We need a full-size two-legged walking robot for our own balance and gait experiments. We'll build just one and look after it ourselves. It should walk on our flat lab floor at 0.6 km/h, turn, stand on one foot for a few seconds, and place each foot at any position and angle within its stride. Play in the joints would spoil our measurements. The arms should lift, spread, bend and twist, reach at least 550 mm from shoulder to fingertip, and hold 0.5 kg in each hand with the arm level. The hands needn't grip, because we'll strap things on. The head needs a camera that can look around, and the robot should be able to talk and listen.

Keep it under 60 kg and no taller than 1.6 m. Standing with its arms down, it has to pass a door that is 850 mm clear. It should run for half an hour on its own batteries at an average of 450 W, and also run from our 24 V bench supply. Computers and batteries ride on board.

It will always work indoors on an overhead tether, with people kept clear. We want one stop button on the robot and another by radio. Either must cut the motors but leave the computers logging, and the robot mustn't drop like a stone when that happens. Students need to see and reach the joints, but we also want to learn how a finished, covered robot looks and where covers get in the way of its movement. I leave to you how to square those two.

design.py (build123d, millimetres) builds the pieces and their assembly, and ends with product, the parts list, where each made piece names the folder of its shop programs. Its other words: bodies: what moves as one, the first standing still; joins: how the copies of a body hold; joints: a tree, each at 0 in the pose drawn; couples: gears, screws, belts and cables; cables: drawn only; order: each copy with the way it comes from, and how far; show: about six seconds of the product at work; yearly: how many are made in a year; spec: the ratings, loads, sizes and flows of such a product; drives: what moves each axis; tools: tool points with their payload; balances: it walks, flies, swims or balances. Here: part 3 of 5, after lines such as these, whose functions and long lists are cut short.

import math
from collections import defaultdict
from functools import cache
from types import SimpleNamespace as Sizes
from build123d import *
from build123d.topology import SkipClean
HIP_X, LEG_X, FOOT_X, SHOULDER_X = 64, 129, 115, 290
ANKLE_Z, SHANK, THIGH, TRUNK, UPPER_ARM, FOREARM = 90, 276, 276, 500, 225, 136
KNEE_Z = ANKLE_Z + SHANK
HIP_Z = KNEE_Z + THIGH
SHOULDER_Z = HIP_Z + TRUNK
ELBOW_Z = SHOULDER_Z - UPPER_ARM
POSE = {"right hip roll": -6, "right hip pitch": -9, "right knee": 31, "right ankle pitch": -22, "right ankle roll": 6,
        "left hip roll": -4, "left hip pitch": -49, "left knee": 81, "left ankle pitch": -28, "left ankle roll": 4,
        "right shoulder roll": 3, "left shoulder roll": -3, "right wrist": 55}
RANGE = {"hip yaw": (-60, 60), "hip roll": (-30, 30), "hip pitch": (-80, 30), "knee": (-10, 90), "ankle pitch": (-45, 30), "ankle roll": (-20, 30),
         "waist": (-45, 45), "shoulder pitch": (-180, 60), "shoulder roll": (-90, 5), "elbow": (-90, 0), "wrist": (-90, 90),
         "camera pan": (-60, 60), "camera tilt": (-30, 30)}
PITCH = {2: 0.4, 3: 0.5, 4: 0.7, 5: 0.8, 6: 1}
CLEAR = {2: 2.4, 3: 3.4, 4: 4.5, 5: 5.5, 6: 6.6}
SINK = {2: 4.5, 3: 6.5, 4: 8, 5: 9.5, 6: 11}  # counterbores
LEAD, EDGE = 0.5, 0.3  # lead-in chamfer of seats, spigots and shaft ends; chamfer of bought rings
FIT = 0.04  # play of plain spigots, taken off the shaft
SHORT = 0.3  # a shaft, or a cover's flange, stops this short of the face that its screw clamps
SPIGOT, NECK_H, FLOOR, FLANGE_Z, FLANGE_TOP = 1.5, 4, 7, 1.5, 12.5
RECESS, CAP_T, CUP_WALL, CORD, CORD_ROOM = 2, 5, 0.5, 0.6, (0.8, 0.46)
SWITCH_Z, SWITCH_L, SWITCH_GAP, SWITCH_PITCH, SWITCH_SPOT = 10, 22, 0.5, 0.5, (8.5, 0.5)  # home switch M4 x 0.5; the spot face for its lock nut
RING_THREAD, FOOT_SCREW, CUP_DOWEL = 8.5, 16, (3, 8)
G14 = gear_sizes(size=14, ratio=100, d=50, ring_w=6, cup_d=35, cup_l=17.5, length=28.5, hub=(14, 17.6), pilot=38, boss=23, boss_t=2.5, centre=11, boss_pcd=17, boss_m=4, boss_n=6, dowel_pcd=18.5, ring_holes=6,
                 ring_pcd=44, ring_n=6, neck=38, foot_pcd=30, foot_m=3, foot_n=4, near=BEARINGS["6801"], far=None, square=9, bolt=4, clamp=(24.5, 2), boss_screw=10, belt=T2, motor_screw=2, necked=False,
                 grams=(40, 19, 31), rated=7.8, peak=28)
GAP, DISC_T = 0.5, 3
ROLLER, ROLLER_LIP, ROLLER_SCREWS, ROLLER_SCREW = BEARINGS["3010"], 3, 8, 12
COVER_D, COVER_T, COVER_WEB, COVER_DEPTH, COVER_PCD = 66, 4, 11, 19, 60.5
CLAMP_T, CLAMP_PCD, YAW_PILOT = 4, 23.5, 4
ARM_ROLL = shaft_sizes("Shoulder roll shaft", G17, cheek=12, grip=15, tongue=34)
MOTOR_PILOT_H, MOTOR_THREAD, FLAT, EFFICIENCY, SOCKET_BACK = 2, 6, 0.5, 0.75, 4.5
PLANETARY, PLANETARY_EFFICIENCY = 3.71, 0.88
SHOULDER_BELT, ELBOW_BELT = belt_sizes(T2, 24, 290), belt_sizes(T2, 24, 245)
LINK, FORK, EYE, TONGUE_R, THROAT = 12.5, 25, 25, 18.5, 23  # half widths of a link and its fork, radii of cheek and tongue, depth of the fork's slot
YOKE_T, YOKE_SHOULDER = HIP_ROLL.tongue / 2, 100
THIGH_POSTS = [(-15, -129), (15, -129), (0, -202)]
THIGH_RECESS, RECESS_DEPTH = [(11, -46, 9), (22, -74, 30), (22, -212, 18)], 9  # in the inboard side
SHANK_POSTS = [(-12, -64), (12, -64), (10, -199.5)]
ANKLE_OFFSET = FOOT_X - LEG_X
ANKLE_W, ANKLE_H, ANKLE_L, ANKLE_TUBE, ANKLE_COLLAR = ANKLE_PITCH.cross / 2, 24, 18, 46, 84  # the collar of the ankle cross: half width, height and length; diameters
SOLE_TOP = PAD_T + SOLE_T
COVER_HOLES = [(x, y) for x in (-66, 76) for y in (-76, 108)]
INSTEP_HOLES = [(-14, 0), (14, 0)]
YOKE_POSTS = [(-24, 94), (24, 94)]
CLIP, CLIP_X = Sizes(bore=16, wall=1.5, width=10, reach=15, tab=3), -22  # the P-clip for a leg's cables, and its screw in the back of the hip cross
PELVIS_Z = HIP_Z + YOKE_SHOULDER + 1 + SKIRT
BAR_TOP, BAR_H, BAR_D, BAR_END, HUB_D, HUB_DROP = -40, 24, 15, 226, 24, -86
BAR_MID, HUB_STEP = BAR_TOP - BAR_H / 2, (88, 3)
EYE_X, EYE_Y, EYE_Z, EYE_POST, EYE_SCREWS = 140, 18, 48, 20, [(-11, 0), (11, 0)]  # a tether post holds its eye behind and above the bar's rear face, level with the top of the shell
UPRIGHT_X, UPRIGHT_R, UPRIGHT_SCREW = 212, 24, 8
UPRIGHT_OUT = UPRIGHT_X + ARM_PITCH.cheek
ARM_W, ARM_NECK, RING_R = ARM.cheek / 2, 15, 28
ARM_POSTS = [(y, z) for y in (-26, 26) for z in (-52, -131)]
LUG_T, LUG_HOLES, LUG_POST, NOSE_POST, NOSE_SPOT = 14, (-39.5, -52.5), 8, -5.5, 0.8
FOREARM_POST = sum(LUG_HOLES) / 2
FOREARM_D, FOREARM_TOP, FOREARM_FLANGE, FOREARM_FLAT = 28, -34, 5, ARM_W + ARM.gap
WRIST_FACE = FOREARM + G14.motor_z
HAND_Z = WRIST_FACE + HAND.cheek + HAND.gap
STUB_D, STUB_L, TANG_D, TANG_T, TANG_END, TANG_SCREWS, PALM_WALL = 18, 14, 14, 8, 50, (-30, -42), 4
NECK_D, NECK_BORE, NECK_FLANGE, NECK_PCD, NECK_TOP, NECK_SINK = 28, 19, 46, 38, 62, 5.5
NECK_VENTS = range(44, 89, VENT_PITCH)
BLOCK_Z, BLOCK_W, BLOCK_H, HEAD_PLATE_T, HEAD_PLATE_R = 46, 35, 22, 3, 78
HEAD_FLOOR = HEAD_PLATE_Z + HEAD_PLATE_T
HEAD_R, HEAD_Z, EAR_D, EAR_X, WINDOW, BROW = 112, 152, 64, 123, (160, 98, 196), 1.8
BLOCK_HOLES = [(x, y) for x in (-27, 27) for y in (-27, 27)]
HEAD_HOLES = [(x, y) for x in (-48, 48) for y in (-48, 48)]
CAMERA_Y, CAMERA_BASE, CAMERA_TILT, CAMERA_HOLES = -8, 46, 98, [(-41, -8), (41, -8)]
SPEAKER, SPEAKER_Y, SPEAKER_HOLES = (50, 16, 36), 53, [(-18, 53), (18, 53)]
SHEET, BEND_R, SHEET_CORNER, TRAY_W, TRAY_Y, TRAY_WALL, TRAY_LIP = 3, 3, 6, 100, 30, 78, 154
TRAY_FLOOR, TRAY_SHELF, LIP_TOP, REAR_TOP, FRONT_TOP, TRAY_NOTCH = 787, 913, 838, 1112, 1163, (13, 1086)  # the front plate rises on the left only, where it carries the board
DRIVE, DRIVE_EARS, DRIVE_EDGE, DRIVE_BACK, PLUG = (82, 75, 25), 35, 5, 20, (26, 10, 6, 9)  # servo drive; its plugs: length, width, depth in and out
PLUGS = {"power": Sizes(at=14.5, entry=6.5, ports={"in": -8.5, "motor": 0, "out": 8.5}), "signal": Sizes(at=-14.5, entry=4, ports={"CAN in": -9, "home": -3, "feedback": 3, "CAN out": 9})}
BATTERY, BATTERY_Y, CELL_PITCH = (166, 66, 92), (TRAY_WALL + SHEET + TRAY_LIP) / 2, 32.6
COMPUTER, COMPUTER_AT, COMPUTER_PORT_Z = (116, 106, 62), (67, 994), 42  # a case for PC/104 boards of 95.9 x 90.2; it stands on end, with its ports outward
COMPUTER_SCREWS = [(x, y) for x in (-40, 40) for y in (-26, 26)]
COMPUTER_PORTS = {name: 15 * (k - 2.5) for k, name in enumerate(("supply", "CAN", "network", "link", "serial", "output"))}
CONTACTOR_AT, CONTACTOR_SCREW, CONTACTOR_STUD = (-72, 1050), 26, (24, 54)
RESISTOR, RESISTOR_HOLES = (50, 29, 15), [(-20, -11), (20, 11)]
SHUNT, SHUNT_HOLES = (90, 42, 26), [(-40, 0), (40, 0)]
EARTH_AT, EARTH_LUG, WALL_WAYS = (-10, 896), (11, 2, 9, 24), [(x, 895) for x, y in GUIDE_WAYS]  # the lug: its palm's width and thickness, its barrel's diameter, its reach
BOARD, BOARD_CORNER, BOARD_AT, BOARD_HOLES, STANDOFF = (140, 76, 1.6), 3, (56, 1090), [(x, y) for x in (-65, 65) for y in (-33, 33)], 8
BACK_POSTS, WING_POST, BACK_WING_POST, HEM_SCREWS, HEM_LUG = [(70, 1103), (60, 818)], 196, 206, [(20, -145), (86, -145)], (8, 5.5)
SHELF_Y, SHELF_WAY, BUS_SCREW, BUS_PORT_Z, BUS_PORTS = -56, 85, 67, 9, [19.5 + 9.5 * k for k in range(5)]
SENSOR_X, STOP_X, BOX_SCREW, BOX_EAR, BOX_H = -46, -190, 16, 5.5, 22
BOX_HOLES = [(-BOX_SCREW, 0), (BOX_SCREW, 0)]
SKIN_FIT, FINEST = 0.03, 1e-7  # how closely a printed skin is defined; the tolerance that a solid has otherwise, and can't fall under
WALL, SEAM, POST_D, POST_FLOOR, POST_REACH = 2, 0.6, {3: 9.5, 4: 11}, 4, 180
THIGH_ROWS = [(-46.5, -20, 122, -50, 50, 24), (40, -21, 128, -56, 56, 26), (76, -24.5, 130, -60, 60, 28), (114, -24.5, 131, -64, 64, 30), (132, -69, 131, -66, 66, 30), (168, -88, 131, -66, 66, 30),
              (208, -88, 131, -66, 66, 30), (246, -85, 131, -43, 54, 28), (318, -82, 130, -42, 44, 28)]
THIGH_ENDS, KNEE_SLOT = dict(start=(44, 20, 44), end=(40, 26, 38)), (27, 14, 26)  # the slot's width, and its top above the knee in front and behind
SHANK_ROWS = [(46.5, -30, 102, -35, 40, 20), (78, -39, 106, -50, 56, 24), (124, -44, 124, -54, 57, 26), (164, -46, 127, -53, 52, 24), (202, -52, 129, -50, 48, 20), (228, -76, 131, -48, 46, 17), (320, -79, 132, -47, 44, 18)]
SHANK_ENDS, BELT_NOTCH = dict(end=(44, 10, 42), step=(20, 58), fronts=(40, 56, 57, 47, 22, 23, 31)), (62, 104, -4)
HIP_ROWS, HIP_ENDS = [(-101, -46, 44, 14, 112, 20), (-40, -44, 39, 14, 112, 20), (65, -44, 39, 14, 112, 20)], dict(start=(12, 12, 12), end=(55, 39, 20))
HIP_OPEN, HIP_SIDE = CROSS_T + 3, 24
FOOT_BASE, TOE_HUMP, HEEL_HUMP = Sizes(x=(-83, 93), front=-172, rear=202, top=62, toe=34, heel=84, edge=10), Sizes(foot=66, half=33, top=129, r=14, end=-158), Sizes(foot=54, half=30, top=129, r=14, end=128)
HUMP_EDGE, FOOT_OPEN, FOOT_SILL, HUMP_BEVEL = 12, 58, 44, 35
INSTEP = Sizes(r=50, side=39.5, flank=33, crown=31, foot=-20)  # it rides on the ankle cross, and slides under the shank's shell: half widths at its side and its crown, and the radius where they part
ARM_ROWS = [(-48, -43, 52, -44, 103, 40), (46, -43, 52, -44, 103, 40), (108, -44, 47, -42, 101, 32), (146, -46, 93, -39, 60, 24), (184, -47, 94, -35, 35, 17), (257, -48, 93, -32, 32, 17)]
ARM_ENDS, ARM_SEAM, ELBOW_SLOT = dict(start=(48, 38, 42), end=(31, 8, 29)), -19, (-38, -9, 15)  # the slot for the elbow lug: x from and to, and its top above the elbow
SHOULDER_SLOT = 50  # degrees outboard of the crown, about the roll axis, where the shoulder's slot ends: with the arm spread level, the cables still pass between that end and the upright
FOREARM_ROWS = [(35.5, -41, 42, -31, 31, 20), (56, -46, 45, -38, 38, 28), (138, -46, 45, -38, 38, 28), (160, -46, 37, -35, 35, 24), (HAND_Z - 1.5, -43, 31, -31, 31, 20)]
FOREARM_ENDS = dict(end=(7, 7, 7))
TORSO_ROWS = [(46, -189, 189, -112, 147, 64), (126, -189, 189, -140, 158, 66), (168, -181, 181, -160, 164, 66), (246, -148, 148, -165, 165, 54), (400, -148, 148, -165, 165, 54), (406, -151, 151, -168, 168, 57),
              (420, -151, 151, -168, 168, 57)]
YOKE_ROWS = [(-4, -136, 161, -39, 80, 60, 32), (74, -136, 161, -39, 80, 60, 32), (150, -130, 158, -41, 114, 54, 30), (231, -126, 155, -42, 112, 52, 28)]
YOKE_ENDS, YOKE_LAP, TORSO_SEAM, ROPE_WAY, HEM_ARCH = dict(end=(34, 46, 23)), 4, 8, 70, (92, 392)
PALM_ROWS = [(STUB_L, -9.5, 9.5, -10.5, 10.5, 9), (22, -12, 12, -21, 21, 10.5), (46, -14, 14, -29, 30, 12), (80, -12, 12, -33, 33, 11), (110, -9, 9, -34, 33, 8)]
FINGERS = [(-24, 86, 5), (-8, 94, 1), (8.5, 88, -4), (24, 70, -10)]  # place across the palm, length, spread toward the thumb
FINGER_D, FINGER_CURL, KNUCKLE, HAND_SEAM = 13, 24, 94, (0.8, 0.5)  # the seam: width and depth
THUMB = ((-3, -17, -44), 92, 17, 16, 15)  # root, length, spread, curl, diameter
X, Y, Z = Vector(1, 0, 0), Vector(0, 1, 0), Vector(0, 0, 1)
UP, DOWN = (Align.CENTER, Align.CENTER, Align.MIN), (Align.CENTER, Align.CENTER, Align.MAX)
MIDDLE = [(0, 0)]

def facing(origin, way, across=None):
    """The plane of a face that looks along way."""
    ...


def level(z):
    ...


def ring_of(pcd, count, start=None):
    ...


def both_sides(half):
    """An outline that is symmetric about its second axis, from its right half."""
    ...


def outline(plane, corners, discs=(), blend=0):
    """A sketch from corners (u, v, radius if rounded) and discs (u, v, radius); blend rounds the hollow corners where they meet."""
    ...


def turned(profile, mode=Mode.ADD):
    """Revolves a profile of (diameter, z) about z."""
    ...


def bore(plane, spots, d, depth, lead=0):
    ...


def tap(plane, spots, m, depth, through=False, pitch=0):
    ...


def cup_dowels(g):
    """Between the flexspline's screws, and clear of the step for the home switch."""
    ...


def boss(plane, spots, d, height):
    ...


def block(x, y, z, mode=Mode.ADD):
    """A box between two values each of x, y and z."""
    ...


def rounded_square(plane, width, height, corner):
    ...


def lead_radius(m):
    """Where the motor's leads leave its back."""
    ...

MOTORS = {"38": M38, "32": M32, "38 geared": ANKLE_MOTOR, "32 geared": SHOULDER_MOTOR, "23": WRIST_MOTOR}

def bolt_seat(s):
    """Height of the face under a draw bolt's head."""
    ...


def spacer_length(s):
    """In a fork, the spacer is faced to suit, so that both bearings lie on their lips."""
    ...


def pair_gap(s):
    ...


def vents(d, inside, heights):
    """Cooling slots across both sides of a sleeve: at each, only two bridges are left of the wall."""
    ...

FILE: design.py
# ================================================================ Neck and head
NECK_SCREW = NECK_TOP - 8


def make_neck():
    """The origin is on the shoulder bar's top."""
    top = NECK_TOP - BAR_TOP
    with BuildPart() as neck:
        turned([(NECK_BORE, 0), (NECK_FLANGE, 0), (NECK_FLANGE, 4), (NECK_D - FIT, 4), (NECK_D - FIT, top - LEAD), (NECK_D - FIT - 2 * LEAD, top), (NECK_BORE, top)])
        bore(level(4), ring_of(NECK_PCD, 4), CLEAR[3], 4)
        tap(facing((0, -NECK_D / 2, NECK_SCREW - BAR_TOP), -Y), MIDDLE, 4, NECK_D, through=True)
        vents(NECK_D - FIT, NECK_BORE, NECK_VENTS)
    return neck.part


def make_head_block():
    with BuildPart() as head:
        extrude(rounded_square(Plane.XY, 2 * BLOCK_W, 2 * BLOCK_W, 3), BLOCK_H)
        under = facing((0, 0, 0), -Z)
        bore(under, MIDDLE, NECK_BORE, BLOCK_H)
        bore(under, MIDDLE, NECK_D, NECK_TOP - BLOCK_Z, LEAD)
        bore(under, BLOCK_HOLES, CLEAR[3], BLOCK_H)
        for side in (1, -1):
            for d, depth in ((CLEAR[4], BLOCK_W - 10), (SINK[4], NECK_SINK)):
                bore(facing((0, side * BLOCK_W, NECK_SCREW - BLOCK_Z), side * Y), MIDDLE, d, depth)
    return head.part


def make_head_plate():
    with BuildPart() as plate:
        Cylinder(HEAD_PLATE_R, HEAD_PLATE_T, align=UP)
        top = level(HEAD_PLATE_T)
        bore(top, MIDDLE, NECK_BORE, HEAD_PLATE_T)
        tap(top, BLOCK_HOLES, 3, HEAD_PLATE_T, through=True)
        bore(top, HEAD_HOLES + CAMERA_HOLES + SPEAKER_HOLES, CLEAR[4], HEAD_PLATE_T)
    return plate.part


DOWNWARD = Plane((0, 0, 0), x_dir=(0, 0, -1), z_dir=(0, -1, 0))  # rows run down the link, and their height is forward
OUTWARD = Plane((0, 0, 0), x_dir=(1, 0, 0), z_dir=(0, 0, -1))
ROUND = 0.552  # the handle of a quarter circle
INSERT = (5, 8)  # M4 heat-set insert


def section(row, step):
    """The poles of the corners and the flats between them, at a row (x, y0, y1, z0, z1, z1 on the side of y0, radius across, radius in height). step: between which y the two z1 run into each other."""
    x, y0, y1, z0, z1, z2, ry, rz = row
    bend = [(1, 0), (1, ROUND), (ROUND, 1), (0, 1)]
    corners = [[(x, y + across * (u - 1) * ry, z + high * (v - 1) * rz) for u, v in bend[::across * high]] for y, z, across, high in ((y1, z1, 1, 1), (y0, z2, -1, 1), (y0, z0, -1, -1), (y1, z0, 1, -1))]
    if step:
        corners.insert(1, [(x, step[1], z1), (x, sum(step) / 2, z1), (x, sum(step) / 2, z2), (x, step[0], z2)])
    return [poles for a, b in zip(corners, corners[1:] + corners[:1]) for poles in (a, [a[-1], b[0]])]


def inset(row, by, radii):
    return (row[0], *(size + way * step for size, way, step in zip(row[1:], (1, -1, 1, -1, -1, -1, -1), (*by, *radii))))


def span(a, b, slope_a, slope_b, wall):
    """The four rows of poles between two rows; with wall, of the room within."""
    h = b[0] - a[0]
    poles = [a, tuple(v + s * h / 3 for v, s in zip(a, slope_a)), tuple(v - s * h / 3 for v, s in zip(b, slope_b)), b]
    thick = lambda slopes: [wall * math.hypot(1, s) for s in slopes[1:6]]
    first, last, middle = thick(slope_a), thick(slope_b), thick([1.5 * (v - u) / h - (p + q) / 4 for u, v, p, q in zip(a, b, slope_a, slope_b)])
    handles = [(8 * m - p - q) / 6 for m, p, q in zip(middle, first, last)]
    return [inset(row, by, (wall, wall)) for row, by in zip(poles, (first, handles, handles, last))]


def closing(row, way, wall, depth, y, z):
    """The poles that close an end over depth, drawing in by y across and z in height."""
    y, z = y - wall, z - wall
    by, shrink = (y, y, z, z, z + row[5] - row[4]), (min(y, row[6] - 0.4), min(z, row[7] - 0.4))
    return [inset((row[0] + along * way * (depth - wall), *row[1:]), [share * size for size in by], [share * size for size in shrink]) for along, share in ((0, 0), (ROUND, 0), (1, 1 - ROUND), (1, 1))]


def patch(rows):
    """A face on rows of poles: ruled where they run straight, and a plane where it is flat."""
    if all((pole - (first + (last - first) * k / (len(rows) - 1))).length < 1e-6 for k, row in enumerate(rows) for pole, first, last in zip(row, rows[0], rows[-1])):
        rows = [rows[0], rows[-1]]
    if len(rows) == len(rows[0]) == 2:
        return Face(Wire.make_polygon([*rows[0], *rows[1][::-1]]))
    return Face.make_bezier_surface(list(rows))


def skin(rows, wall=0.0, start=None, end=None, at=DOWNWARD, step=None, fronts=None):
    """A smooth solid through rows; with wall, the room within. start, end: closes that end inside its row; None leaves it open. fronts: each row's front on the near side of step."""
    rows = [(rows[0][0] + (start[0] if start else -bool(wall)), *rows[0][1:]), *rows[1:-1], (rows[-1][0] - (end[0] if end else -bool(wall)), *rows[-1][1:])]
    rows = [(*row[:5], front, row[5], row[-1]) for row, front in zip(rows, fronts or [row[4] for row in rows])]
    rates = [[(v - u) / (b[0] - a[0]) for u, v in zip(a, b)] for a, b in zip(rows, rows[1:])]
    flat = [1] + [0] * 7
    slopes = [flat if start else rates[0], *([2 * p * q / (p + q) if p * q > 0 else 0 for p, q in zip(a, b)] for a, b in zip(rates, rates[1:])), flat if end else rates[-1]]
    spans = [span(*pair, wall) for pair in zip(rows, rows[1:], slopes, slopes[1:])]
    if start:
        spans.insert(0, closing(spans[0][0], -1, wall, *start)[::-1])
    if end:
        spans.append(closing(spans[-1][-1], 1, wall, *end))
    placed = lambda row: [[at.from_local_coords(p) for p in poles] for poles in section(row, step and [y + wall / 2 for y in step])]
    sides = [patch(net) for poles in spans for net in zip(*map(placed, poles))]
    caps = [Face(Wire([Edge.make_bezier(*poles) for poles in placed(row)])) for row in (spans[0][0], spans[-1][-1])]
    return Solid(Shell(sides + caps)).fix()


def hollowed(outer, room, posts, m=4):
    """A shell with a hollow post, for one screw, on each of the link's faces in posts."""
    with BuildPart() as inside:
        add(room)
        for post in posts:
            bore(post.offset(POST_REACH), MIDDLE, POST_D[m], POST_REACH)
    with BuildPart() as shell:
        add(outer)
        add(inside.part, mode=Mode.SUBTRACT)
        for post in posts:
            bore(post.offset(POST_REACH), MIDDLE, SINK[m], POST_REACH - POST_FLOOR)
            bore(post.offset(POST_FLOOR), MIDDLE, CLEAR[m], POST_FLOOR)
    return shell.part


def free_form(part):
    """The same solid with a tolerance of SKIN_FIT, which keeps its mesh light: a tolerance grows with a solid's scale, but doesn't shrink with it."""
    return part.scale(FINEST / SKIN_FIT).scale(SKIN_FIT / FINEST)


def piece_of(shell, plane):
    """What lies beyond a seam."""
    with BuildPart() as half:
        add(shell)
        split(bisect_by=plane.offset(SEAM / 2), keep=Keep.TOP)
    return free_form(max(half.solids(), key=lambda solid: solid.volume))


def side_posts(spots, outboard, inboard):
    """outboard, inboard: how far the link's face lies from its middle, at each spot."""
    return {side: [facing((side * x, y, z), side * X) for x, (y, z) in zip(widths, spots)] for side, widths in ((1, outboard), (-1, inboard))}


ARM_WIDTHS, NOSE_FLANK = [ARM_NECK if z > -SHOULDER_BELT.centres else ARM_W for y, z in ARM_POSTS], G14.neck / 2 - NOSE_SPOT
THIGH_FACES, SHANK_FACES = side_posts(THIGH_POSTS, [LINK] * 3, [LINK - RECESS_DEPTH] * 3), side_posts(SHANK_POSTS, [LINK] * 3, [LINK] * 3)
ARM_FACES = side_posts(ARM_POSTS, ARM_WIDTHS, ARM_WIDTHS)
FOREARM_FACES = {side: [facing((x, y, FOREARM_POST), side * X), facing((side * NOSE_FLANK, 0, NOSE_POST - WRIST_FACE), side * X)] for side, x, y in ((1, FOREARM_FLAT, 0), (-1, -FOREARM_FLAT - LUG_T, LUG_POST))}
HIP_FACES = [facing((x, -YOKE_T, z), -Y) for x, z in YOKE_POSTS]
FOOT_FACES = {side: [facing((x, y, SOLE_TOP), Z) for x, y in COVER_HOLES if y * side > 0] for side in (1, -1)}
INSTEP_FACES = [facing((x, y, ANKLE_H), Z) for x, y in INSTEP_HOLES]
BACK_FACES = [facing((x, y, z - SHOULDER_Z), Y) for (x, z), y in zip(BACK_POSTS, (TRAY_Y + SHEET, TRAY_LIP + SHEET))]
WING_FACE, BACK_WING_FACE, HEM_FACE = facing((WING_POST, -BAR_D, BAR_MID), -Y), facing((BACK_WING_POST, BAR_D, BAR_MID), Y), facing((0, 0, TRAY_FLOOR - SHOULDER_Z), -Z)
OUTBOARD, INBOARD = facing((0, 0, 0), X), facing((0, 0, 0), -X)

@cache
def thigh_shell():
    width, front, rear = KNEE_SLOT
    with BuildPart() as shell:
        add(hollowed(skin(THIGH_ROWS, **THIGH_ENDS), skin(THIGH_ROWS, WALL, **THIGH_ENDS), THIGH_FACES[1] + THIGH_FACES[-1]))
        bore(facing((-1, 0, 0), X), MIDDLE, 89, 40)  # room for the hip cross
        bore(facing((-1, 0, 0), X), [(28, -34)], 34, 40)  # way for the leg's cables
        extrude(outline(Plane.XZ, [(-80, -12), (-14, -12), (-7, 16), (0, 16), (0, 56), (-80, 56)]), 70, both=True, mode=Mode.SUBTRACT)  # the inner half tapers off, and clears the yoke as the leg is spread
        for top, reach in ((front, -90), (rear, 90)):  # slot for the shank
            extrude(rounded_square(facing((0, 0, top - THIGH - 40), Y), width, 80, 3), reach, mode=Mode.SUBTRACT)
        extrude(rounded_square(facing((14, -12, -THIGH - 30), Z), 54, 30, 5), -20, mode=Mode.SUBTRACT)  # way for the shank's cables
    return shell.part


def make_outer_thigh_shell():
    return piece_of(thigh_shell(), OUTBOARD)


def make_inner_thigh_shell():
    return piece_of(thigh_shell(), INBOARD)


def instep_drum(wall):
    """The origin is where the ankle's axes cross."""
    with BuildPart() as drum:
        revolve(outline(Plane.XZ, both_sides([(INSTEP.side - wall, 0), (INSTEP.side - wall, INSTEP.flank - wall / 4, 20 - wall), (INSTEP.crown - wall / 2, INSTEP.r - wall, 12 - wall)])), Axis.X)
    return drum.part


@cache
def shank_shell():
    ahead, behind = (way * Y.rotate(Axis.X, lean) for way, lean in zip((-1, 1), RANGE["ankle pitch"]))
    centre = Vector(ANKLE_OFFSET, 0, -SHANK)
    with BuildPart() as shell:
        add(hollowed(skin(SHANK_ROWS, **SHANK_ENDS), skin(SHANK_ROWS, WALL, **SHANK_ENDS), SHANK_FACES[1] + SHANK_FACES[-1]))
        for way, play in ((ahead, 1.5), (behind, 8)):  # room for the ankle cross at the ends of its swing, and for its cables
            bore(facing(centre + way * 150, way), MIDDLE, ANKLE_TUBE + play, 150)
        block((ANKLE_OFFSET - ANKLE_W - 1, ANKLE_OFFSET + ANKLE_W + 1), (0, 80), (-60 - SHANK, 36 - SHANK), Mode.SUBTRACT)
        block((ANKLE_OFFSET - ANKLE_W - 1, ANKLE_OFFSET + ANKLE_W + 1), (-80, 0), (-60 - SHANK, -SHANK), Mode.SUBTRACT)
        add(Pos(centre) * instep_drum(-1.5), mode=Mode.SUBTRACT)
        for reach, tip, r in ((-90, 30, 28), (160, 43, 35)):  # room for the foot as it rolls
            extrude(outline(Plane.YZ.offset(ANKLE_OFFSET), [(-70, 10 - SHANK), (0, -tip - SHANK, r), (70, 10 - SHANK), (70, -70 - SHANK), (-70, -70 - SHANK)]), reach, mode=Mode.SUBTRACT)
        block(BELT_NOTCH[:2], (-60, 0), (-SHANK - 60, BELT_NOTCH[2] - SHANK), Mode.SUBTRACT)
    return shell.part


def make_outer_shank_shell():
    return piece_of(shank_shell(), OUTBOARD)


def make_inner_shank_shell():
    return piece_of(shank_shell(), INBOARD)


def make_hip_cover():
    shell = hollowed(skin(HIP_ROWS, **HIP_ENDS), skin(HIP_ROWS, WALL, **HIP_ENDS), HIP_FACES)
    with BuildPart() as back:
        extrude(outline(Plane.YZ, [(20, 120), (-HIP_OPEN, 120), (-HIP_OPEN, 0, 20), (-64, -36, 20), (-64, -80), (20, -80)]), 60, both=True)
        for face in HIP_FACES:
            bore(face.offset(20), MIDDLE, POST_D[4] + 0.4, 20)
    with BuildPart() as cover:
        add(shell)
        add(back.part, mode=Mode.SUBTRACT)
        block((HIP_SIDE, 60), (-68, 0), (-37, 80), Mode.SUBTRACT)  # room for the thigh's shell
    return free_form(cover.part)


def hump(h, wall):
    """A trapezoid along the foot, from the ankle to its rounded end."""
    with BuildPart() as body:
        extrude(outline(facing((ANKLE_OFFSET, 0, 0), -Y), both_sides([(h.foot - wall, SOLE_TOP + 10), (h.foot - wall, FOOT_BASE.top - 12), (h.half - wall, h.top - wall, h.r - wall)])), math.copysign(abs(h.end) - wall, -h.end))
        tip = body.faces().sort_by(Axis.Y)[0 if h.end < 0 else -1]
        fillet([e for e in tip.edges() if e.center().Z > SOLE_TOP + 11], HUMP_EDGE - wall)
    return body.part


def foot_body(wall):
    b = FOOT_BASE
    (left, right), front, rear = (b.x[0] + wall, b.x[1] - wall), b.front + wall, b.rear - wall
    with BuildPart() as body:
        extrude(outline(level(SOLE_TOP - wall), [(left, front, b.toe - wall), (right, front, b.toe - wall), (right, rear, b.heel - wall), (left, rear, b.heel - wall)]), b.top - SOLE_TOP)
        fillet(body.faces().sort_by(Axis.Z)[-1].edges(), b.edge - wall)
        add([hump(TOE_HUMP, wall), hump(HEEL_HUMP, wall)])
    return body.part


@cache
def foot_shell():
    with BuildPart() as shell:
        add(hollowed(foot_body(0), foot_body(WALL), FOOT_FACES[1] + FOOT_FACES[-1]))
        extrude(outline(Plane.YZ, [(-FOOT_OPEN, FOOT_SILL, 8), (-FOOT_OPEN, ANKLE_Z + FOOT_OPEN - HUMP_BEVEL), (-HUMP_BEVEL - 50, ANKLE_Z + 50), (94, ANKLE_Z + 50), (FOOT_OPEN + 4, ANKLE_Z - 2, 20), (FOOT_OPEN + 4, FOOT_SILL, 8)]),
                120, both=True, mode=Mode.SUBTRACT)  # room for the shank
        block((0, 120), (-FOOT_OPEN, FOOT_OPEN + 4), (0, FOOT_SILL + 8), Mode.SUBTRACT)  # and for its pulley, on the outboard side
    return shell.part


def make_toe_cover():
    return piece_of(foot_shell(), facing((0, 0, 0), -Y))


def make_heel_cover():
    return piece_of(foot_shell(), facing((0, 0, 0), Y))


def make_instep_cover():
    """Closes the gap between the toe's hump and the shank's shell. The origin is where the ankle's axes cross."""
    far, tube = INSTEP.r + 10, ANKLE_TUBE / 2 + 0.5
    with BuildPart() as cover:
        add(hollowed(instep_drum(0), instep_drum(WALL), INSTEP_FACES, 3))
        extrude(outline(Plane.YZ, [(-ANKLE_L - 1, INSTEP.foot), (-far, INSTEP.foot), (-far, far), (16, far), (7, ANKLE_H), (-ANKLE_L - 1, ANKLE_H)]), far, both=True, mode=Mode.INTERSECT)
        extrude(outline(facing((0, -ANKLE_L, 0), -Y), both_sides([(tube, 0), (tube, -far)]), [(0, 0, tube)]), far, mode=Mode.SUBTRACT)  # it straddles the ankle cross
    return free_form(cover.part)


@cache
def arm_shell():
    inner, outer, top = ELBOW_SLOT
    with BuildPart() as shell:
        add(hollowed(skin(ARM_ROWS, **ARM_ENDS), skin(ARM_ROWS, WALL, **ARM_ENDS), ARM_FACES[1] + ARM_FACES[-1]))
        extrude(outline(Plane.XZ, [(-25, -24), (-80, -29), (-80, 70), (70 * math.tan(math.radians(SHOULDER_SLOT)), 70), (0, 0)]), ARM_ROLL.tongue / 2 + 2, both=True, mode=Mode.SUBTRACT)  # slot for the shoulder block and the arm's cables
        extrude(rounded_square(facing(((inner + outer) / 2, -15, top - UPPER_ARM - 30), Y), outer - inner, 60, 4), 34, both=True, mode=Mode.SUBTRACT)  # slot for the elbow lug and the wrist's cables
    return shell.part


def make_outer_arm_shell():
    return piece_of(arm_shell(), OUTBOARD.offset(ARM_SEAM))


def make_inner_arm_shell():
    """Its posts reach across the seam."""
    with BuildPart() as half:
        add(piece_of(arm_shell(), INBOARD.offset(-ARM_SEAM)))
        for face in ARM_FACES[-1]:
            reach = face.origin.X - ARM_SEAM + SEAM
            boss(face, MIDDLE, POST_D[4], reach)
            bore(face.offset(reach), MIDDLE, CLEAR[4], reach)
            bore(face.offset(reach), MIDDLE, SINK[4], reach - POST_FLOOR)
    return half.part


@cache
def forearm_shell():
    with BuildPart() as shell:
        add(hollowed(skin(FOREARM_ROWS, **FOREARM_ENDS), skin(FOREARM_ROWS, WALL, **FOREARM_ENDS), FOREARM_FACES[1] + FOREARM_FACES[-1], 3))
        bore(level(4 - HAND_Z), MIDDLE, G14.neck + 1, 4)
    return shell.part


def make_outer_forearm_shell():
    return piece_of(forearm_shell(), OUTBOARD)


def make_inner_forearm_shell():
    return piece_of(forearm_shell(), INBOARD)


def torso_panel(shell, side):
    """The left half, before or behind the seam."""
    with BuildPart() as half:
        add(shell)
        split(bisect_by=OUTBOARD.offset(1), keep=Keep.TOP)
    return piece_of(half.part, facing((0, TORSO_SEAM, 0), side * Y))


def yoke_body(wall):
    return skin(YOKE_ROWS, wall, at=OUTWARD, **YOKE_ENDS)


@cache
def shoulder_shell():
    """Breast and wing. The origin is on the spine, level with the shoulders."""
    with BuildPart() as room:
        add(yoke_body(WALL))
        bore(WING_FACE.offset(POST_REACH), MIDDLE, POST_D[4], POST_REACH)
    with BuildPart() as shell:
        add(hollowed(yoke_body(0), room.part, [BACK_FACES[0], BACK_WING_FACE], 3))
        add(skin(TORSO_ROWS), mode=Mode.SUBTRACT)
        bore(facing(WING_FACE.origin, Y), MIDDLE, INSERT[0], INSERT[1] + 1.5)
        extrude(outline(Plane.YZ.offset(UPRIGHT_X), both_sides([(BAR_D + 7, 0), (BAR_D + 7, BAR_TOP - BAR_H - 3, 5)]), [(0, 0, UPRIGHT_R + 13)]), 30, mode=Mode.SUBTRACT)  # with room for the arm's cables
        bore(level(60), MIDDLE, NECK_D + 12, 50)
        # A hand reaches the tether's shackle through this slot. It is open to the seam, so the back comes off while the robot hangs
        extrude(rounded_square(facing((EYE_X, TORSO_SEAM, BAR_MID + EYE_Z + 60), Y), ROPE_WAY, 100, 12), 62, mode=Mode.SUBTRACT)
    return shell.part


@cache
def column_shell():
    """The torso is longer than the printer's bed, so its column is lapped and glued into the shoulder shell along the crease."""
    with BuildPart() as room:
        add(skin(TORSO_ROWS, WALL))
        for x, y in HEM_SCREWS:  # lugs under the battery's tray
            extrude(rounded_square(facing((x, y - 12, HEM_FACE.origin.Z), -Z), 2 * HEM_LUG[0], 2 * (HEM_LUG[0] + 12), 5), HEM_LUG[1], mode=Mode.SUBTRACT)
    with BuildPart() as shell:
        add(hollowed(skin(TORSO_ROWS), room.part, BACK_FACES[1:], 3))
        add(yoke_body(WALL + YOKE_LAP), mode=Mode.SUBTRACT)
        bore(level(HEM_FACE.origin.Z), HEM_SCREWS, CLEAR[3], HEM_LUG[1])
        extrude(rounded_square(facing((120, 0, -HEM_ARCH[1] - 40), X), 2 * HEM_ARCH[0], 80, 26), 40, mode=Mode.SUBTRACT)  # the hem rises over the thigh
    return shell.part


def make_chest_shell():
    return torso_panel(column_shell(), -1)


def make_back_shell():
    return torso_panel(column_shell(), 1)


def make_front_shoulder_shell():
    return torso_panel(shoulder_shell(), -1)


def make_rear_shoulder_shell():
    return torso_panel(shoulder_shell(), 1)


@cache
def head_shell():
    """The origin is on the neck, level with the shoulders."""
    centre = Pos(0, 0, HEAD_Z) * Rot(0, 0, 90)
    with BuildPart() as room:
        add(centre * Sphere(HEAD_R - WALL, mode=Mode.PRIVATE))
        boss(facing((WALL - EAR_X, 0, HEAD_Z), X), MIDDLE, EAR_D - 12, 2 * (EAR_X - WALL))
        with Locations(*[Pos(x, y, HEAD_FLOOR) * Rot(0, 0, math.degrees(math.atan2(y, x))) * Pos(14, 0, 0) for x, y in HEAD_HOLES]):
            Box(40, 12, 22, mode=Mode.SUBTRACT)  # lugs
    with BuildPart() as shell:
        boss(facing((-EAR_X, 0, HEAD_Z), X), MIDDLE, EAR_D, 2 * EAR_X)
        fillet(shell.edges().filter_by(GeomType.CIRCLE), 7)
        add(centre * Sphere(HEAD_R, mode=Mode.PRIVATE))
        brow = WINDOW[2] + BROW + 0.5
        with Locations(Pos(0, 0, brow) * Rot(0, 0, 90)):
            Torus(math.sqrt((HEAD_R - 0.5) ** 2 - (brow - HEAD_Z) ** 2), BROW)
        add(room.part, mode=Mode.SUBTRACT)
        split(bisect_by=level(HEAD_FLOOR), keep=Keep.TOP)
        extrude(rounded_square(facing((0, -30, sum(WINDOW[1:]) / 2), -Y), WINDOW[0], WINDOW[2] - WINDOW[1], 3), HEAD_R, mode=Mode.SUBTRACT)
        bore(facing((0, 0, HEAD_FLOOR), -Z), HEAD_HOLES, INSERT[0], INSERT[1] + 1.5)
    return shell.part


def make_face_shell():
    return piece_of(head_shell(), facing((0, EAR_D / 2 + 4, 0), -Y))


def make_skull_shell():
    return piece_of(head_shell(), facing((0, EAR_D / 2 + 4, 0), Y))


@cache
def make_left_hand():
    """Rigid, with its palm inboard and its thumb forward. The origin is the middle of the wrist's end."""
    def finger(root, length, spread, curl, d=FINGER_D):
        """Bent toward the palm through the angle curl."""
        way = Vector(0, 0, -1).rotate(Axis.X, -spread)
        base, bend = Plane(root, x_dir=X, z_dir=way), Axis(Vector(root) - X * (length - d / 2) / math.radians(curl), X.cross(way))
        with BuildPart() as digit:
            with BuildSketch(base):
                Circle(d / 2)
            revolve(axis=bend, revolution_arc=curl)
            with Locations(Pos(bend.position) * Location((0, 0, 0), tuple(bend.direction), curl) * Pos(-bend.position) * base.location):
                Sphere(d / 2, arc_size1=0, arc_size2=85, align=UP)
        return digit.part

    palm = dict(end=(10, 7, 7))
    with BuildPart() as seam:
        block((-HAND_SEAM[0] / 2, HAND_SEAM[0] / 2), (0, 60), (-KNUCKLE + 12, -STUB_L))
        add(skin(PALM_ROWS, HAND_SEAM[1], **palm), mode=Mode.SUBTRACT)
    with BuildPart() as hand:
        add(skin(PALM_ROWS, **palm))
        add(seam.part, mode=Mode.SUBTRACT)
        add([*(finger((0, y, -KNUCKLE), length, spread, FINGER_CURL) for y, length, spread in FINGERS), finger(*THUMB)])
        for play, depth, taper in ((0.15, TANG_END + 1 - STUB_L, 0), (0.15 + LEAD, LEAD, 45)):  # the socket for the tang, and its lead-in
            with BuildSketch(facing((0, 0, -STUB_L), -Z)):
                Circle(TANG_D / 2 + play)
                Rectangle(TANG_T + 2 * play, 2 * TANG_D, mode=Mode.INTERSECT)
            extrude(amount=depth, taper=taper, mode=Mode.SUBTRACT)
        under_heads, spots = facing((-TANG_T / 2 - PALM_WALL, 0, 0), -X), [(0, -z) for z in TANG_SCREWS]
        bore(under_heads, spots, CLEAR[4], PALM_WALL)
        bore(under_heads.offset(12), spots, SINK[4], 12)
    return free_form(hand.part)


def make_right_hand():
    return mirror(make_left_hand(), Plane.YZ)


# ================================================================ Bought electrics
PLUG_FACES = {"front": facing((0, DRIVE[1], DRIVE[2] / 2), Y), **{end: facing((end * DRIVE[0] / 2, DRIVE[1] / 2 + 5, DRIVE[2] / 2), end * X) for end in (1, -1)}}


@cache
def make_servo_drive():
    """Its back is y = 0, and it lies on z = 0."""
    with BuildPart() as drive:
        block((-DRIVE[0] / 2, DRIVE[0] / 2), (0, DRIVE[1]), (0, DRIVE[2]))
        fillet(drive.edges().filter_by(Axis.Z), 1.5)
        bore(level(DRIVE[2]), [(-DRIVE_EARS, DRIVE_EDGE), (DRIVE_EARS, DRIVE_EDGE)], CLEAR[3], DRIVE[2])
        bore(facing((0, 0, DRIVE[2] / 2), -Y), [(-DRIVE_BACK, 0), (DRIVE_BACK, 0)], 4, 9)
        for face in PLUG_FACES.values():
            for kind, plug in PLUGS.items():
                extrude(outline(face, [(x + plug.at, y) for x, y in plug_outline(kind)]), -PLUG[2], mode=Mode.SUBTRACT)
    return drive.part


def plug_outline(kind):
    """One corner is cut off, as a key: another for each kind."""
    x, y = math.copysign(PLUG[0] / 2, PLUGS[kind].at), PLUG[1] / 2
    return [(-x, -y), (x, -y), (x, y - 2), (x - math.copysign(2, x), y), (-x, y)][::1 if x > 0 else -1]


PLUG_END, PLUG_SIDES = level(PLUG[3]), [facing((0, side * PLUG[1] / 2, PLUG[3] / 2 + 0.5), side * Y) for side in (1, -1)]


def drive_plug(kind, angled):
    with BuildPart() as plug:
        extrude(outline(level(-PLUG[2]), plug_outline(kind)), PLUG[2] + PLUG[3])
        for entry in PLUG_SIDES if angled else [PLUG_END]:
            bore(entry, [(x, 0) for x in PLUGS[kind].ports.values()], PLUGS[kind].entry, 3)
    return plug.part


@cache
def make_battery_pack():
    """Ten F cells, sleeved to three quarters of their height."""
    with BuildPart() as pack:
        extrude(rounded_square(Plane.XY, *BATTERY[:2], 10), 0.75 * BATTERY[2])
    return pack.part


@cache
def make_battery_cells():
    with BuildPart() as cells:
        block((-BATTERY[0] / 2 + 8, BATTERY[0] / 2 - 8), (-20, 20), (0.75 * BATTERY[2], 0.75 * BATTERY[2] + 2))
        with Locations(level(0.75 * BATTERY[2])), GridLocations(CELL_PITCH, CELL_PITCH, 5, 2):
            Cylinder(16, 0.25 * BATTERY[2], align=UP)
    return cells.part


@cache
def make_computer():
    with BuildPart() as case:
        extrude(rounded_square(Plane.XY, *COMPUTER[:2], 3), COMPUTER[2])
        with Locations(level(COMPUTER[2])), GridLocations(0, 9, 1, 10):
            Box(COMPUTER[0], 4, 12, mode=Mode.SUBTRACT)  # cooling ribs
        with Locations(*[(x, COMPUTER[1] / 2, COMPUTER_PORT_Z) for x in COMPUTER_PORTS.values()]):
            Box(13, 10, 10, mode=Mode.SUBTRACT)
        bore(facing((0, 0, 0), -Z), COMPUTER_SCREWS, 4, 9)
    return case.part


def make_contactor():
    with BuildPart() as contactor:
        extrude(rounded_square(Plane.XY, 16, 2 * CONTACTOR_SCREW + 12, 5), 5)
        boss(Plane.XY, MIDDLE, 42, 46)
        boss(level(46), ring_of(CONTACTOR_STUD[0], 3, 0), 10, CONTACTOR_STUD[1] - 46)
        bore(level(5), [(0, -CONTACTOR_SCREW), (0, CONTACTOR_SCREW)], CLEAR[3], 5)
    return contactor.part


def make_braking_resistor():
    length, width, height = RESISTOR
    with BuildPart() as resistor:
        extrude(rounded_square(Plane.XY, length, width, 2), 2.5)
        extrude(outline(Plane.YZ, both_sides([(7.5, 0), (7.5, height, 4)])), length / 2, both=True)
        boss(facing((-length / 2 - 8, 0, height / 2), X), MIDDLE, 5, length + 16)
        bore(level(2.5), RESISTOR_HOLES, CLEAR[3], 2.5)
    return resistor.part


def make_shunt_regulator():
    length, width, height = SHUNT
    with BuildPart() as regulator:
        extrude(rounded_square(Plane.XY, length, width, 3), BOX_EAR)
        extrude(rounded_square(Plane.XY, length - 20, width, 3), height)
        with Locations(level(height)), GridLocations(8, 0, 8, 1):
            Box(4, width, 12, mode=Mode.SUBTRACT)  # cooling ribs
        bore(level(BOX_EAR), SHUNT_HOLES, CLEAR[3], BOX_EAR)
    return regulator.part


def make_earth_lug():
    palm, t, barrel, reach = EARTH_LUG
    with BuildPart() as lug:
        extrude(outline(Plane.XY, [(0, -barrel / 2 + 1), (reach / 2, -barrel / 2 + 1), (reach / 2, barrel / 2 - 1), (0, barrel / 2 - 1)], [(0, 0, palm / 2)]), t)
        boss(facing((reach / 3, 0, barrel / 2 + 0.2), X), MIDDLE, barrel, 2 * reach / 3)
        bore(level(t), MIDDLE, CLEAR[5], t)
    return lug.part


def make_cable_clip():
    """The origin is under its screw; the cables run along y."""
    c, r = CLIP, CLIP.bore / 2 + CLIP.wall
    with BuildPart() as clip:
        extrude(outline(Plane.XZ, [(-5, 0), (c.reach - 1, 0), (c.reach - 1, c.tab), (-5, c.tab)], [(c.reach, r, r)]), c.width / 2, both=True)
        bore(facing((c.reach, c.width / 2, r), Y), MIDDLE, c.bore, c.width)
        bore(level(c.tab), MIDDLE, CLEAR[4], c.tab)
    return clip.part


@cache
def make_bus_terminal():
    """Two banks of five outlets; the tray's own screws are reached between them."""
    with BuildPart() as terminal:
        block((-BUS_SCREW - 5, BUS_SCREW + 5), (-9, 9), (0, 5))
        for side in (1, -1):
            block((side * (BUS_PORTS[0] - 5), side * (BUS_PORTS[-1] + 5)), (-9, 9), (5, 16))
            bore(facing((0, -9, 0), -Y), [(side * x, BUS_PORT_Z) for x in BUS_PORTS], 7.5, 6)
        bore(level(5), [(-BUS_SCREW, 0), (BUS_SCREW, 0)], CLEAR[3], 5)
    return terminal.part


def small_box(height):
    block((-BOX_SCREW - 5, BOX_SCREW + 5), (-18, 18), (0, BOX_EAR))
    block((4 - BOX_SCREW, BOX_SCREW - 4), (-18, 18), (BOX_EAR, height))
    bore(level(BOX_EAR), BOX_HOLES, CLEAR[3], BOX_EAR)


def make_tilt_sensor():
    with BuildPart() as sensor:
        small_box(BOX_H)
    return sensor.part


def make_fuse_block():
    with BuildPart() as holder:
        small_box(BOX_H)
        for x in (-5, 5):  # the blade fuses' heads
            extrude(rounded_square(facing((x, 0, BOX_H), Z), 5, 19, 1), 4)
    return holder.part


def make_battery_guard():
    with BuildPart() as guard:
        small_box(BOX_H)
    return guard.part


def make_radio_stop():
    with BuildPart() as receiver:
        small_box(BOX_H)
        boss(facing((0, 18, 14), Y), MIDDLE, 7, 30)  # aerial
    return receiver.part


def make_main_switch():
    with BuildPart() as switch:
        small_box(BOX_H)
    return switch.part


def make_main_switch_key():
    with BuildPart() as key:
        boss(level(BOX_H), MIDDLE, 14, 3)
        extrude(rounded_square(level(BOX_H + 3), 6, 28, 2), 9)
    return key.part


def make_supply_socket():
    with BuildPart() as socket:
        small_box(BOX_H)
        extrude(outline(level(BOX_H), [(-4, -8), (4, -8), (4, 5), (2, 8), (-2, 8), (-4, 5)]), -8, mode=Mode.SUBTRACT)  # keyed, so that it takes its plug one way only
    return socket.part


def make_stop_switch():
    with BuildPart() as switch:
        small_box(38)
    return switch.part


def make_stop_button():
    with BuildPart() as button:
        turned([(0, 38), (16, 38), (16, 46), (25, 46), (25, 52), (18, 55), (0, 55)])
    return button.part


def make_speaker():
    with BuildPart() as speaker:
        extrude(rounded_square(Plane.XY, *SPEAKER[:2], 3), SPEAKER[2])
        bore(facing((0, SPEAKER[1] / 2, SPEAKER[2] / 2 + 2), Y), MIDDLE, 26, 2)
        bore(facing((0, 0, 0), -Z), [(x, 0) for x, y in SPEAKER_HOLES], 4, 8)
    return speaker.part


def make_camera_base():
    d = 2 * CAMERA_BASE
    with BuildPart() as base:
        turned([(0, 0), (d, 0), (d, 28), (d - 18, 42), (20, 42), (20, 30), (0, 30)])
        bore(facing((0, 0, 0), -Z), [(x, 0) for x, y in CAMERA_HOLES], 4, 8)
        for side in (1, -1):
            block((-d, d), (side * 14, side * d), (0, 1.5), Mode.SUBTRACT)
    return base.part


def make_camera_turret():
    with BuildPart() as turret:
        turned([(0, 30), (19.9, 30), (19.9, 42.2), (68, 42.2), (66, 52), (0, 52)])
        for side in (1, -1):
            extrude(outline(Plane.YZ.offset(side * 24), both_sides([(9, 50), (9, CAMERA_TILT)]), [(0, CAMERA_TILT, 9)]), side * 7)
        bore(facing((40, 0, CAMERA_TILT), X), MIDDLE, 8.1, 80)
    return turret.part


CAMERA_EYE = facing((-29, -20, 4), -Y)  # the light sensor beside the lens


def make_camera_head():
    """The origin is on the tilt axis."""
    with BuildPart() as head:
        with BuildSketch():
            Ellipse(42, 27)
            split(bisect_by=Plane.XZ)
        revolve(axis=Axis.X)
        boss(facing((0, 0, 0), -Y), MIDDLE, 42, 28)
        for side in (1, -1):
            extrude(outline(Plane.YZ.offset(side * 23.9), [(-30, -33), (-10.5, 0), (-10.5, 11), (10.5, 11), (10.5, 0), (30, -33)]), side * 7.2, mode=Mode.SUBTRACT)
        boss(facing((-35, 0, 0), X), MIDDLE, 8, 70)
        bore(facing((0, -28, 0), -Y), MIDDLE, 34, 4)
        boss(CAMERA_EYE.offset(-7), MIDDLE, 14, 9)
        bore(CAMERA_EYE.offset(2), MIDDLE, 11, 2)
    return free_form(head.part)


def make_camera_lens():
    with BuildPart() as lens:
        turned([(0, 0), (34, 0), (34, 7), (28, 7), (26, 5), (0, 6.5)])
    return lens.part


def make_camera_eye():
    with BuildPart() as eye:
        turned([(0, 0), (11, 0), (11, 1.5), (7, 2.3), (0, 2.5)])
    return eye.part


@cache
def make_standoff():
    with BuildPart() as post:
        with BuildSketch():
            RegularPolygon(2.75, 6, major_radius=False)
        extrude(amount=STANDOFF)
        boss(level(-5), MIDDLE, 3, 5)
        bore(level(STANDOFF), MIDDLE, 3, 6)
    return post.part


@cache
def cable_bush(hole):
    with BuildPart() as bush:
        turned([(hole - 3, -4), (hole - 1, -4), (hole + FIT, -3.5), (hole + FIT, 0), (hole + 3, 0), (hole + 3, 1), (hole - 1, 1), (hole - 3, 0)])
    return bush.part


def make_insert():
    with BuildPart() as insert:
        Cylinder(INSERT[0] / 2, INSERT[1], align=DOWN)
        bore(Plane.XY, MIDDLE, 4, INSERT[1])
    return insert.part


PLACES, BODIES, PIECES = defaultdict(list), {"pelvis": []}, {}
JOINTS, COUPLES, DRIVES, JOINS, TOOLS, TERMINALS, HOLDS = [], [], [], [], [], {}, {}
SIDES = {"right": -1, "left": 1}


def swing(joint, at, axis):
    return Pos(*at) * Location((0, 0, 0), tuple(axis), POSE.get(joint, 0)) * Pos(*at).inverse()


def leg_axes(s):
    return {"hip yaw": ((s * HIP_X, 0, PELVIS_Z), Z), "hip roll": ((s * HIP_X, 0, HIP_Z), Y), "hip pitch": ((s * LEG_X, 0, HIP_Z), X),
            "knee": ((s * LEG_X, 0, KNEE_Z), X), "ankle pitch": ((s * FOOT_X, 0, ANKLE_Z), X), "ankle roll": ((s * FOOT_X, 0, ANKLE_Z), Y)}


def arm_axes(s):
    return {"shoulder pitch": ((s * UPRIGHT_OUT, 0, SHOULDER_Z), X), "shoulder roll": ((s * SHOULDER_X, 0, SHOULDER_Z), Y),
            "elbow": ((s * SHOULDER_X, 0, ELBOW_Z), X), "wrist": ((s * SHOULDER_X, 0, ELBOW_Z - HAND_Z), Z)}


STANCE = math.prod((swing("right " + name, *axis) for name, axis in leg_axes(-1).items()), start=Location())
FRAMES = {"pelvis": Pos(0, 0, -(STANCE * Pos(-LEG_X, 0, 0)).position.Z)}


def point(frame, at=(0, 0, 0)):
    return [round(v, 4) for v in (frame * Pos(*at)).position]


def direction(frame, way=Z):
    return [round(v, 6) for v in (frame * Pos(*way)).position - frame.position]


def hinge(name, on, moves, at, axis, limits=None):
    FRAMES[moves], BODIES[moves] = FRAMES[on] * swing(name, at, axis), []
    JOINTS.append({"name": name, "type": "hinge", "on": on, "moves": moves, "at": point(FRAMES[on], at), "axis": direction(FRAMES[on], axis)})
    if limits:
        JOINTS[-1]["range"] = [limit - POSE.get(name, 0) for limit in limits]


def chain(side, on, axes, links):
    for (name, (at, axis)), link in zip(axes.items(), links):
        low, high = RANGE[name]
        hinge(f"{side} {name}", on, f"{side} {link}", at, axis, (low, high) if side == "left" or axis == X else (-high, -low))
        on = f"{side} {link}"


def put(piece, link, place):
    PLACES[piece].append(FRAMES[link] * place)
    BODIES[link].append(f"{piece}-{len(PLACES[piece])}")
    return BODIES[link][-1]


def step(copies, link, frame, travel, way=Z):
    return {"put": [copies] if isinstance(copies, str) else copies, "from": direction(FRAMES[link] * frame, way), "travel": travel}


def fit(piece, link, place, travel=60, way=Z):
    """Places a piece, and gives the step that brings it there, from way in its own coordinates."""
    return step(put(piece, link, place), link, place, travel, way)


def name_of(a_step):
    return a_step["put"][0]


def group(name, steps, link, frame, travel, way=Z):
    return [{"group": name, "steps": steps}, step("@" + name, link, frame, travel, way)]


def face(frame, origin, way, across=None):
    return frame * facing(origin, way, across).location


def screws(m, length, link, under_heads, spots=MIDDLE, kind="Cap", travel=0):
    # Screws in metal are set with thread locker, which also seals those in a gear's grease room; it is not listed as a join
    piece = f"{kind} screw M{m}x{length}"
    PIECES[piece] = {"bought": {"Cap": "ISO4762", "Button": "ISO7380", "Set": "ISO4026"}[kind] + f" M{m}x{length}"}
    return step([put(piece, link, under_heads * Pos(*spot)) for spot in spots], link, under_heads, travel or length + 4)


def dowels(size, link, feet, spots, tight_in, travel=15):
    """Pressed in, down to the plane feet."""
    piece = f"Dowel {size[0]}x{size[1]}"
    PIECES[piece] = {"bought": f"ISO2338 {size[0]}x{size[1]}"}
    pins = [put(piece, link, feet * Pos(*spot)) for spot in spots]
    JOINS.extend([pin, tight_in, "press"] for pin in pins)
    return step(pins, link, feet, travel)


def set_screw_on(m, length, link, shaft_at, shaft, travel=0):
    """Its tip bears on the shaft's flat."""
    return screws(m, length, link, face(shaft_at, (shaft / 2 - FLAT + length, 0, 0), X), kind="Set", travel=travel)


def male(m, pitch, z0, z1):
    return [{"male": True, "d": m, "pitch": pitch, "from": [0, 0, z0], "to": [0, 0, z1]}]


def female(m, spots, z0, z1):
    return [{"male": False, "d": m, "pitch": PITCH[m], "from": [x, y, z0], "to": [x, y, z1]} for x, y in spots]


def radial(m, r0, r1, z, pitch=0):
    return [{"male": False, "d": m, "pitch": pitch or PITCH[m], "from": [r0, 0, z], "to": [r1, 0, z]}]


def bearing(b, fixed, turning, place, travel, way=Z, seat=None, journal=None, join="press"):
    rings = []
    for ring, link in (("outer", fixed), ("inner", turning)):
        PIECES[f"Bearing {b.name} {ring} ring"] = {"bought": b.sold_as, "finish": "steel", "material": "steel"} if hasattr(b, "sold_as") else {"bought": f"BEARING {b.name}"}
        rings.append(put(f"Bearing {b.name} {ring} ring", link, place))
    JOINS.extend([ring, mate, join] for ring, mate in zip(rings, (seat, journal)) if mate)
    return step(rings, fixed, place, travel, way)


def terminals(unit, link, place, ports):
    """Where cables end: ports lie along the x axis of place, and a cable leaves along its z."""
    TERMINALS.update({f"{unit} {port}".strip(): (link, place * Pos(x, 0, 0)) for port, x in ports.items()})

def motor(m, joint, carrier, place, turn=0):
    """A motor whose shaft is the body '<joint> rotor'. Where there is no room behind the encoder, its cable leaves sideways."""
    name = next(name for name, other in MOTORS.items() if other is m)
    unit = f"brushed DC motor {m.size} mm 24 V {m.watts} W with {f'planetary gearhead {PLANETARY}:1, ' if m.gearbox else ''}leads and 500-line encoder"
    PIECES[f"Motor {name} stator"] = {"bought": unit, "finish": "blackened steel", "material": "steel", "grams": m.grams[0], "threads": female(m.m, ring_of(m.pcd, 3), 0, -MOTOR_THREAD)}
    PIECES[f"Motor {name} rotor"] = {"bought": unit, "finish": "steel", "material": "steel", "grams": m.grams[1]}
    PIECES[f"Encoder {name}"] = {"bought": unit, "finish": "black plastic", "material": "PA6", "grams": m.grams[2]}
    side, _, axis = joint.partition(" ")
    inboard, end = -SIDES.get(side, 1) * X, -m.l - m.encoder[1]
    sideways = {"hip yaw": -inboard, "hip pitch": Z, "shoulder roll": inboard, "wrist": inboard}.get(axis)
    tail = Plane(place.position, x_dir=sideways, z_dir=direction(place)).location if sideways else place
    terminals(joint, carrier, face(tail, (m.encoder[0] / 2 - 1, 0, end + SOCKET_BACK), X) if sideways else face(tail, (0, 0, end), -Z), {"encoder": 0})
    terminals(joint, carrier, face(tail, (0, 0, -m.l), -Z), {"leads": -lead_radius(m)})
    return [put(f"Motor {name} stator", carrier, place), put(f"Motor {name} rotor", joint + " rotor", place * Rot(0, 0, turn)), put(f"Encoder {name}", carrier, tail)]


def fork(piece, case, frame, travel, *seats):
    """A link with the far bearing of each of its forks pressed in. seats: the shaft, the gear's face and the driven body. Gives the copy and its steps."""
    link = fit(piece, case, frame)
    fars = [bearing(s.far, case, driven, at * Pos(0, 0, -s.span - s.far.b), s.span + s.far.b + 2, Z, name_of(link)) for s, at, driven in seats]
    return name_of(link), group(case + " with bearings", [link, *fars], case, frame, travel)


def near_bearings(s, at, case, driven):
    g, z = s.gear, lambda height: at * Pos(0, 0, height)
    steps = [fit(f"Shaft spacer {g.near.d}x{spacer_length(s):g}", driven, z(-s.cheek - s.gap), s.cheek + 6)]
    if s.pair:
        between = z(s.lip - s.cheek + s.near.b)
        steps.append(bearing(s.near, case, driven, z(s.lip - s.cheek), s.cheek))
        if pair_gap(s):
            steps += [fit(f"Bearing spacer {g.size}", case, between, s.cheek), fit(f"Shaft spacer {g.near.d}x{pair_gap(s):g}", driven, between, s.cheek)]
    return steps + [bearing(s.near, case, driven, z(-SPIGOT - s.near.b), 15)]


def roller(at, case, driven):
    return bearing(ROLLER, case, driven, at * Pos(0, 0, -COVER_DEPTH - ROLLER.b), 30)


def roller_clamps(at, case, driven):
    clamp = at * Pos(0, 0, -COVER_DEPTH)
    return [fit("Bearing clamp", driven, clamp, 25), screws(3, ROLLER_SCREW, driven, clamp * Pos(0, 0, CLAMP_T), ring_of(CLAMP_PCD, ROLLER_SCREWS), travel=30),
            fit("Bearing cover", case, at, 25), screws(3, ROLLER_SCREW, case, at, ring_of(COVER_PCD, ROLLER_SCREWS))]


def output_side(joint, s, at, case, driven, hub, clock=0):
    """From the bearings up to the circular spline. case: the body with the housing; driven: the body with the shaft; hub: the copy with the square hole; clock: how the shaft is turned in it."""
    g, z = s.gear, lambda height: at * Pos(0, 0, height)
    shaft = at * Rot(0, 0, clock)
    steps = roller_clamps(at, case, driven) if s.seated else near_bearings(s, z(-s.stand), case, driven)
    steps += [fit("Elbow housing" if s.stand else f"Gear housing {g.size}", case, at, 15), screws(g.foot_m, FOOT_SCREW + s.stand, case, z(FLOOR), ring_of(g.foot_pcd, g.foot_n), travel=45 + s.stand), fit(s.name, driven, shaft, 100)]
    JOINS.append([name_of(steps[-1]), hub, "press"])
    steps.append(dowels(CUP_DOWEL, driven, shaft * Pos(0, 0, g.clamp_z - SHORT - CUP_DOWEL[1]), cup_dowels(g), name_of(steps[-1]), 30))
    if s.tongue:
        disc = face(at, (0, 0, -s.span - s.far.b), -Z)
        steps += [fit(f"End disc {g.size}", driven, disc, 10), screws(g.bolt, 12, driven, disc * Pos(0, 0, DISC_T))]
    elif s.drawn:
        steps.append(screws(g.bolt, s.drawn, driven, z(bolt_seat(s)), travel=s.drawn + 35))
    unit = f"strain wave gear set size {g.size}, {g.ratio}:1, {g.length} long, with dowel holes, wave generator with Oldham coupling"
    PIECES[f"Flexspline {g.size}"] = {"bought": unit, "finish": "steel", "material": "steel", "grams": g.grams[1]}
    PIECES[f"Circular spline {g.size}"] = {"bought": unit, "finish": "#5a4030 paint", "material": "cast iron", "grams": g.grams[0]}
    PIECES[f"O-ring {g.size}"] = {"bought": f"ORING {g.pilot}x{CORD}"}
    switch = face(at, (g.flange / 2 + SWITCH_GAP, 0, SWITCH_Z), X)  # it is set with a feeler gauge, while the housing is still open
    terminals(joint, case, switch * Pos(0, 0, SWITCH_L), {"switch": 0})
    return steps + [fit("Home switch", case, switch, SWITCH_L), fit("Lock nut", case, face(at, (g.waist / 2 - SWITCH_SPOT[1], 0, SWITCH_Z), X), 10),
                    fit(f"Flexspline {g.size}", driven, shaft, 25), fit(f"Clamp ring {g.size}", driven, shaft * Pos(0, 0, g.clamp_z), 25),
                    screws(g.boss_m, g.boss_screw, driven, shaft * Pos(0, 0, g.clamp_z + g.clamp[1]), ring_of(g.boss_pcd, g.boss_n), travel=35),
                    fit(f"O-ring {g.size}", case, z(g.rim - CORD_ROOM[1] / 2), 15), fit(f"Circular spline {g.size}", case, at, 15), fit(f"O-ring {g.size}", case, z(g.top + CORD_ROOM[1] / 2), 10)]
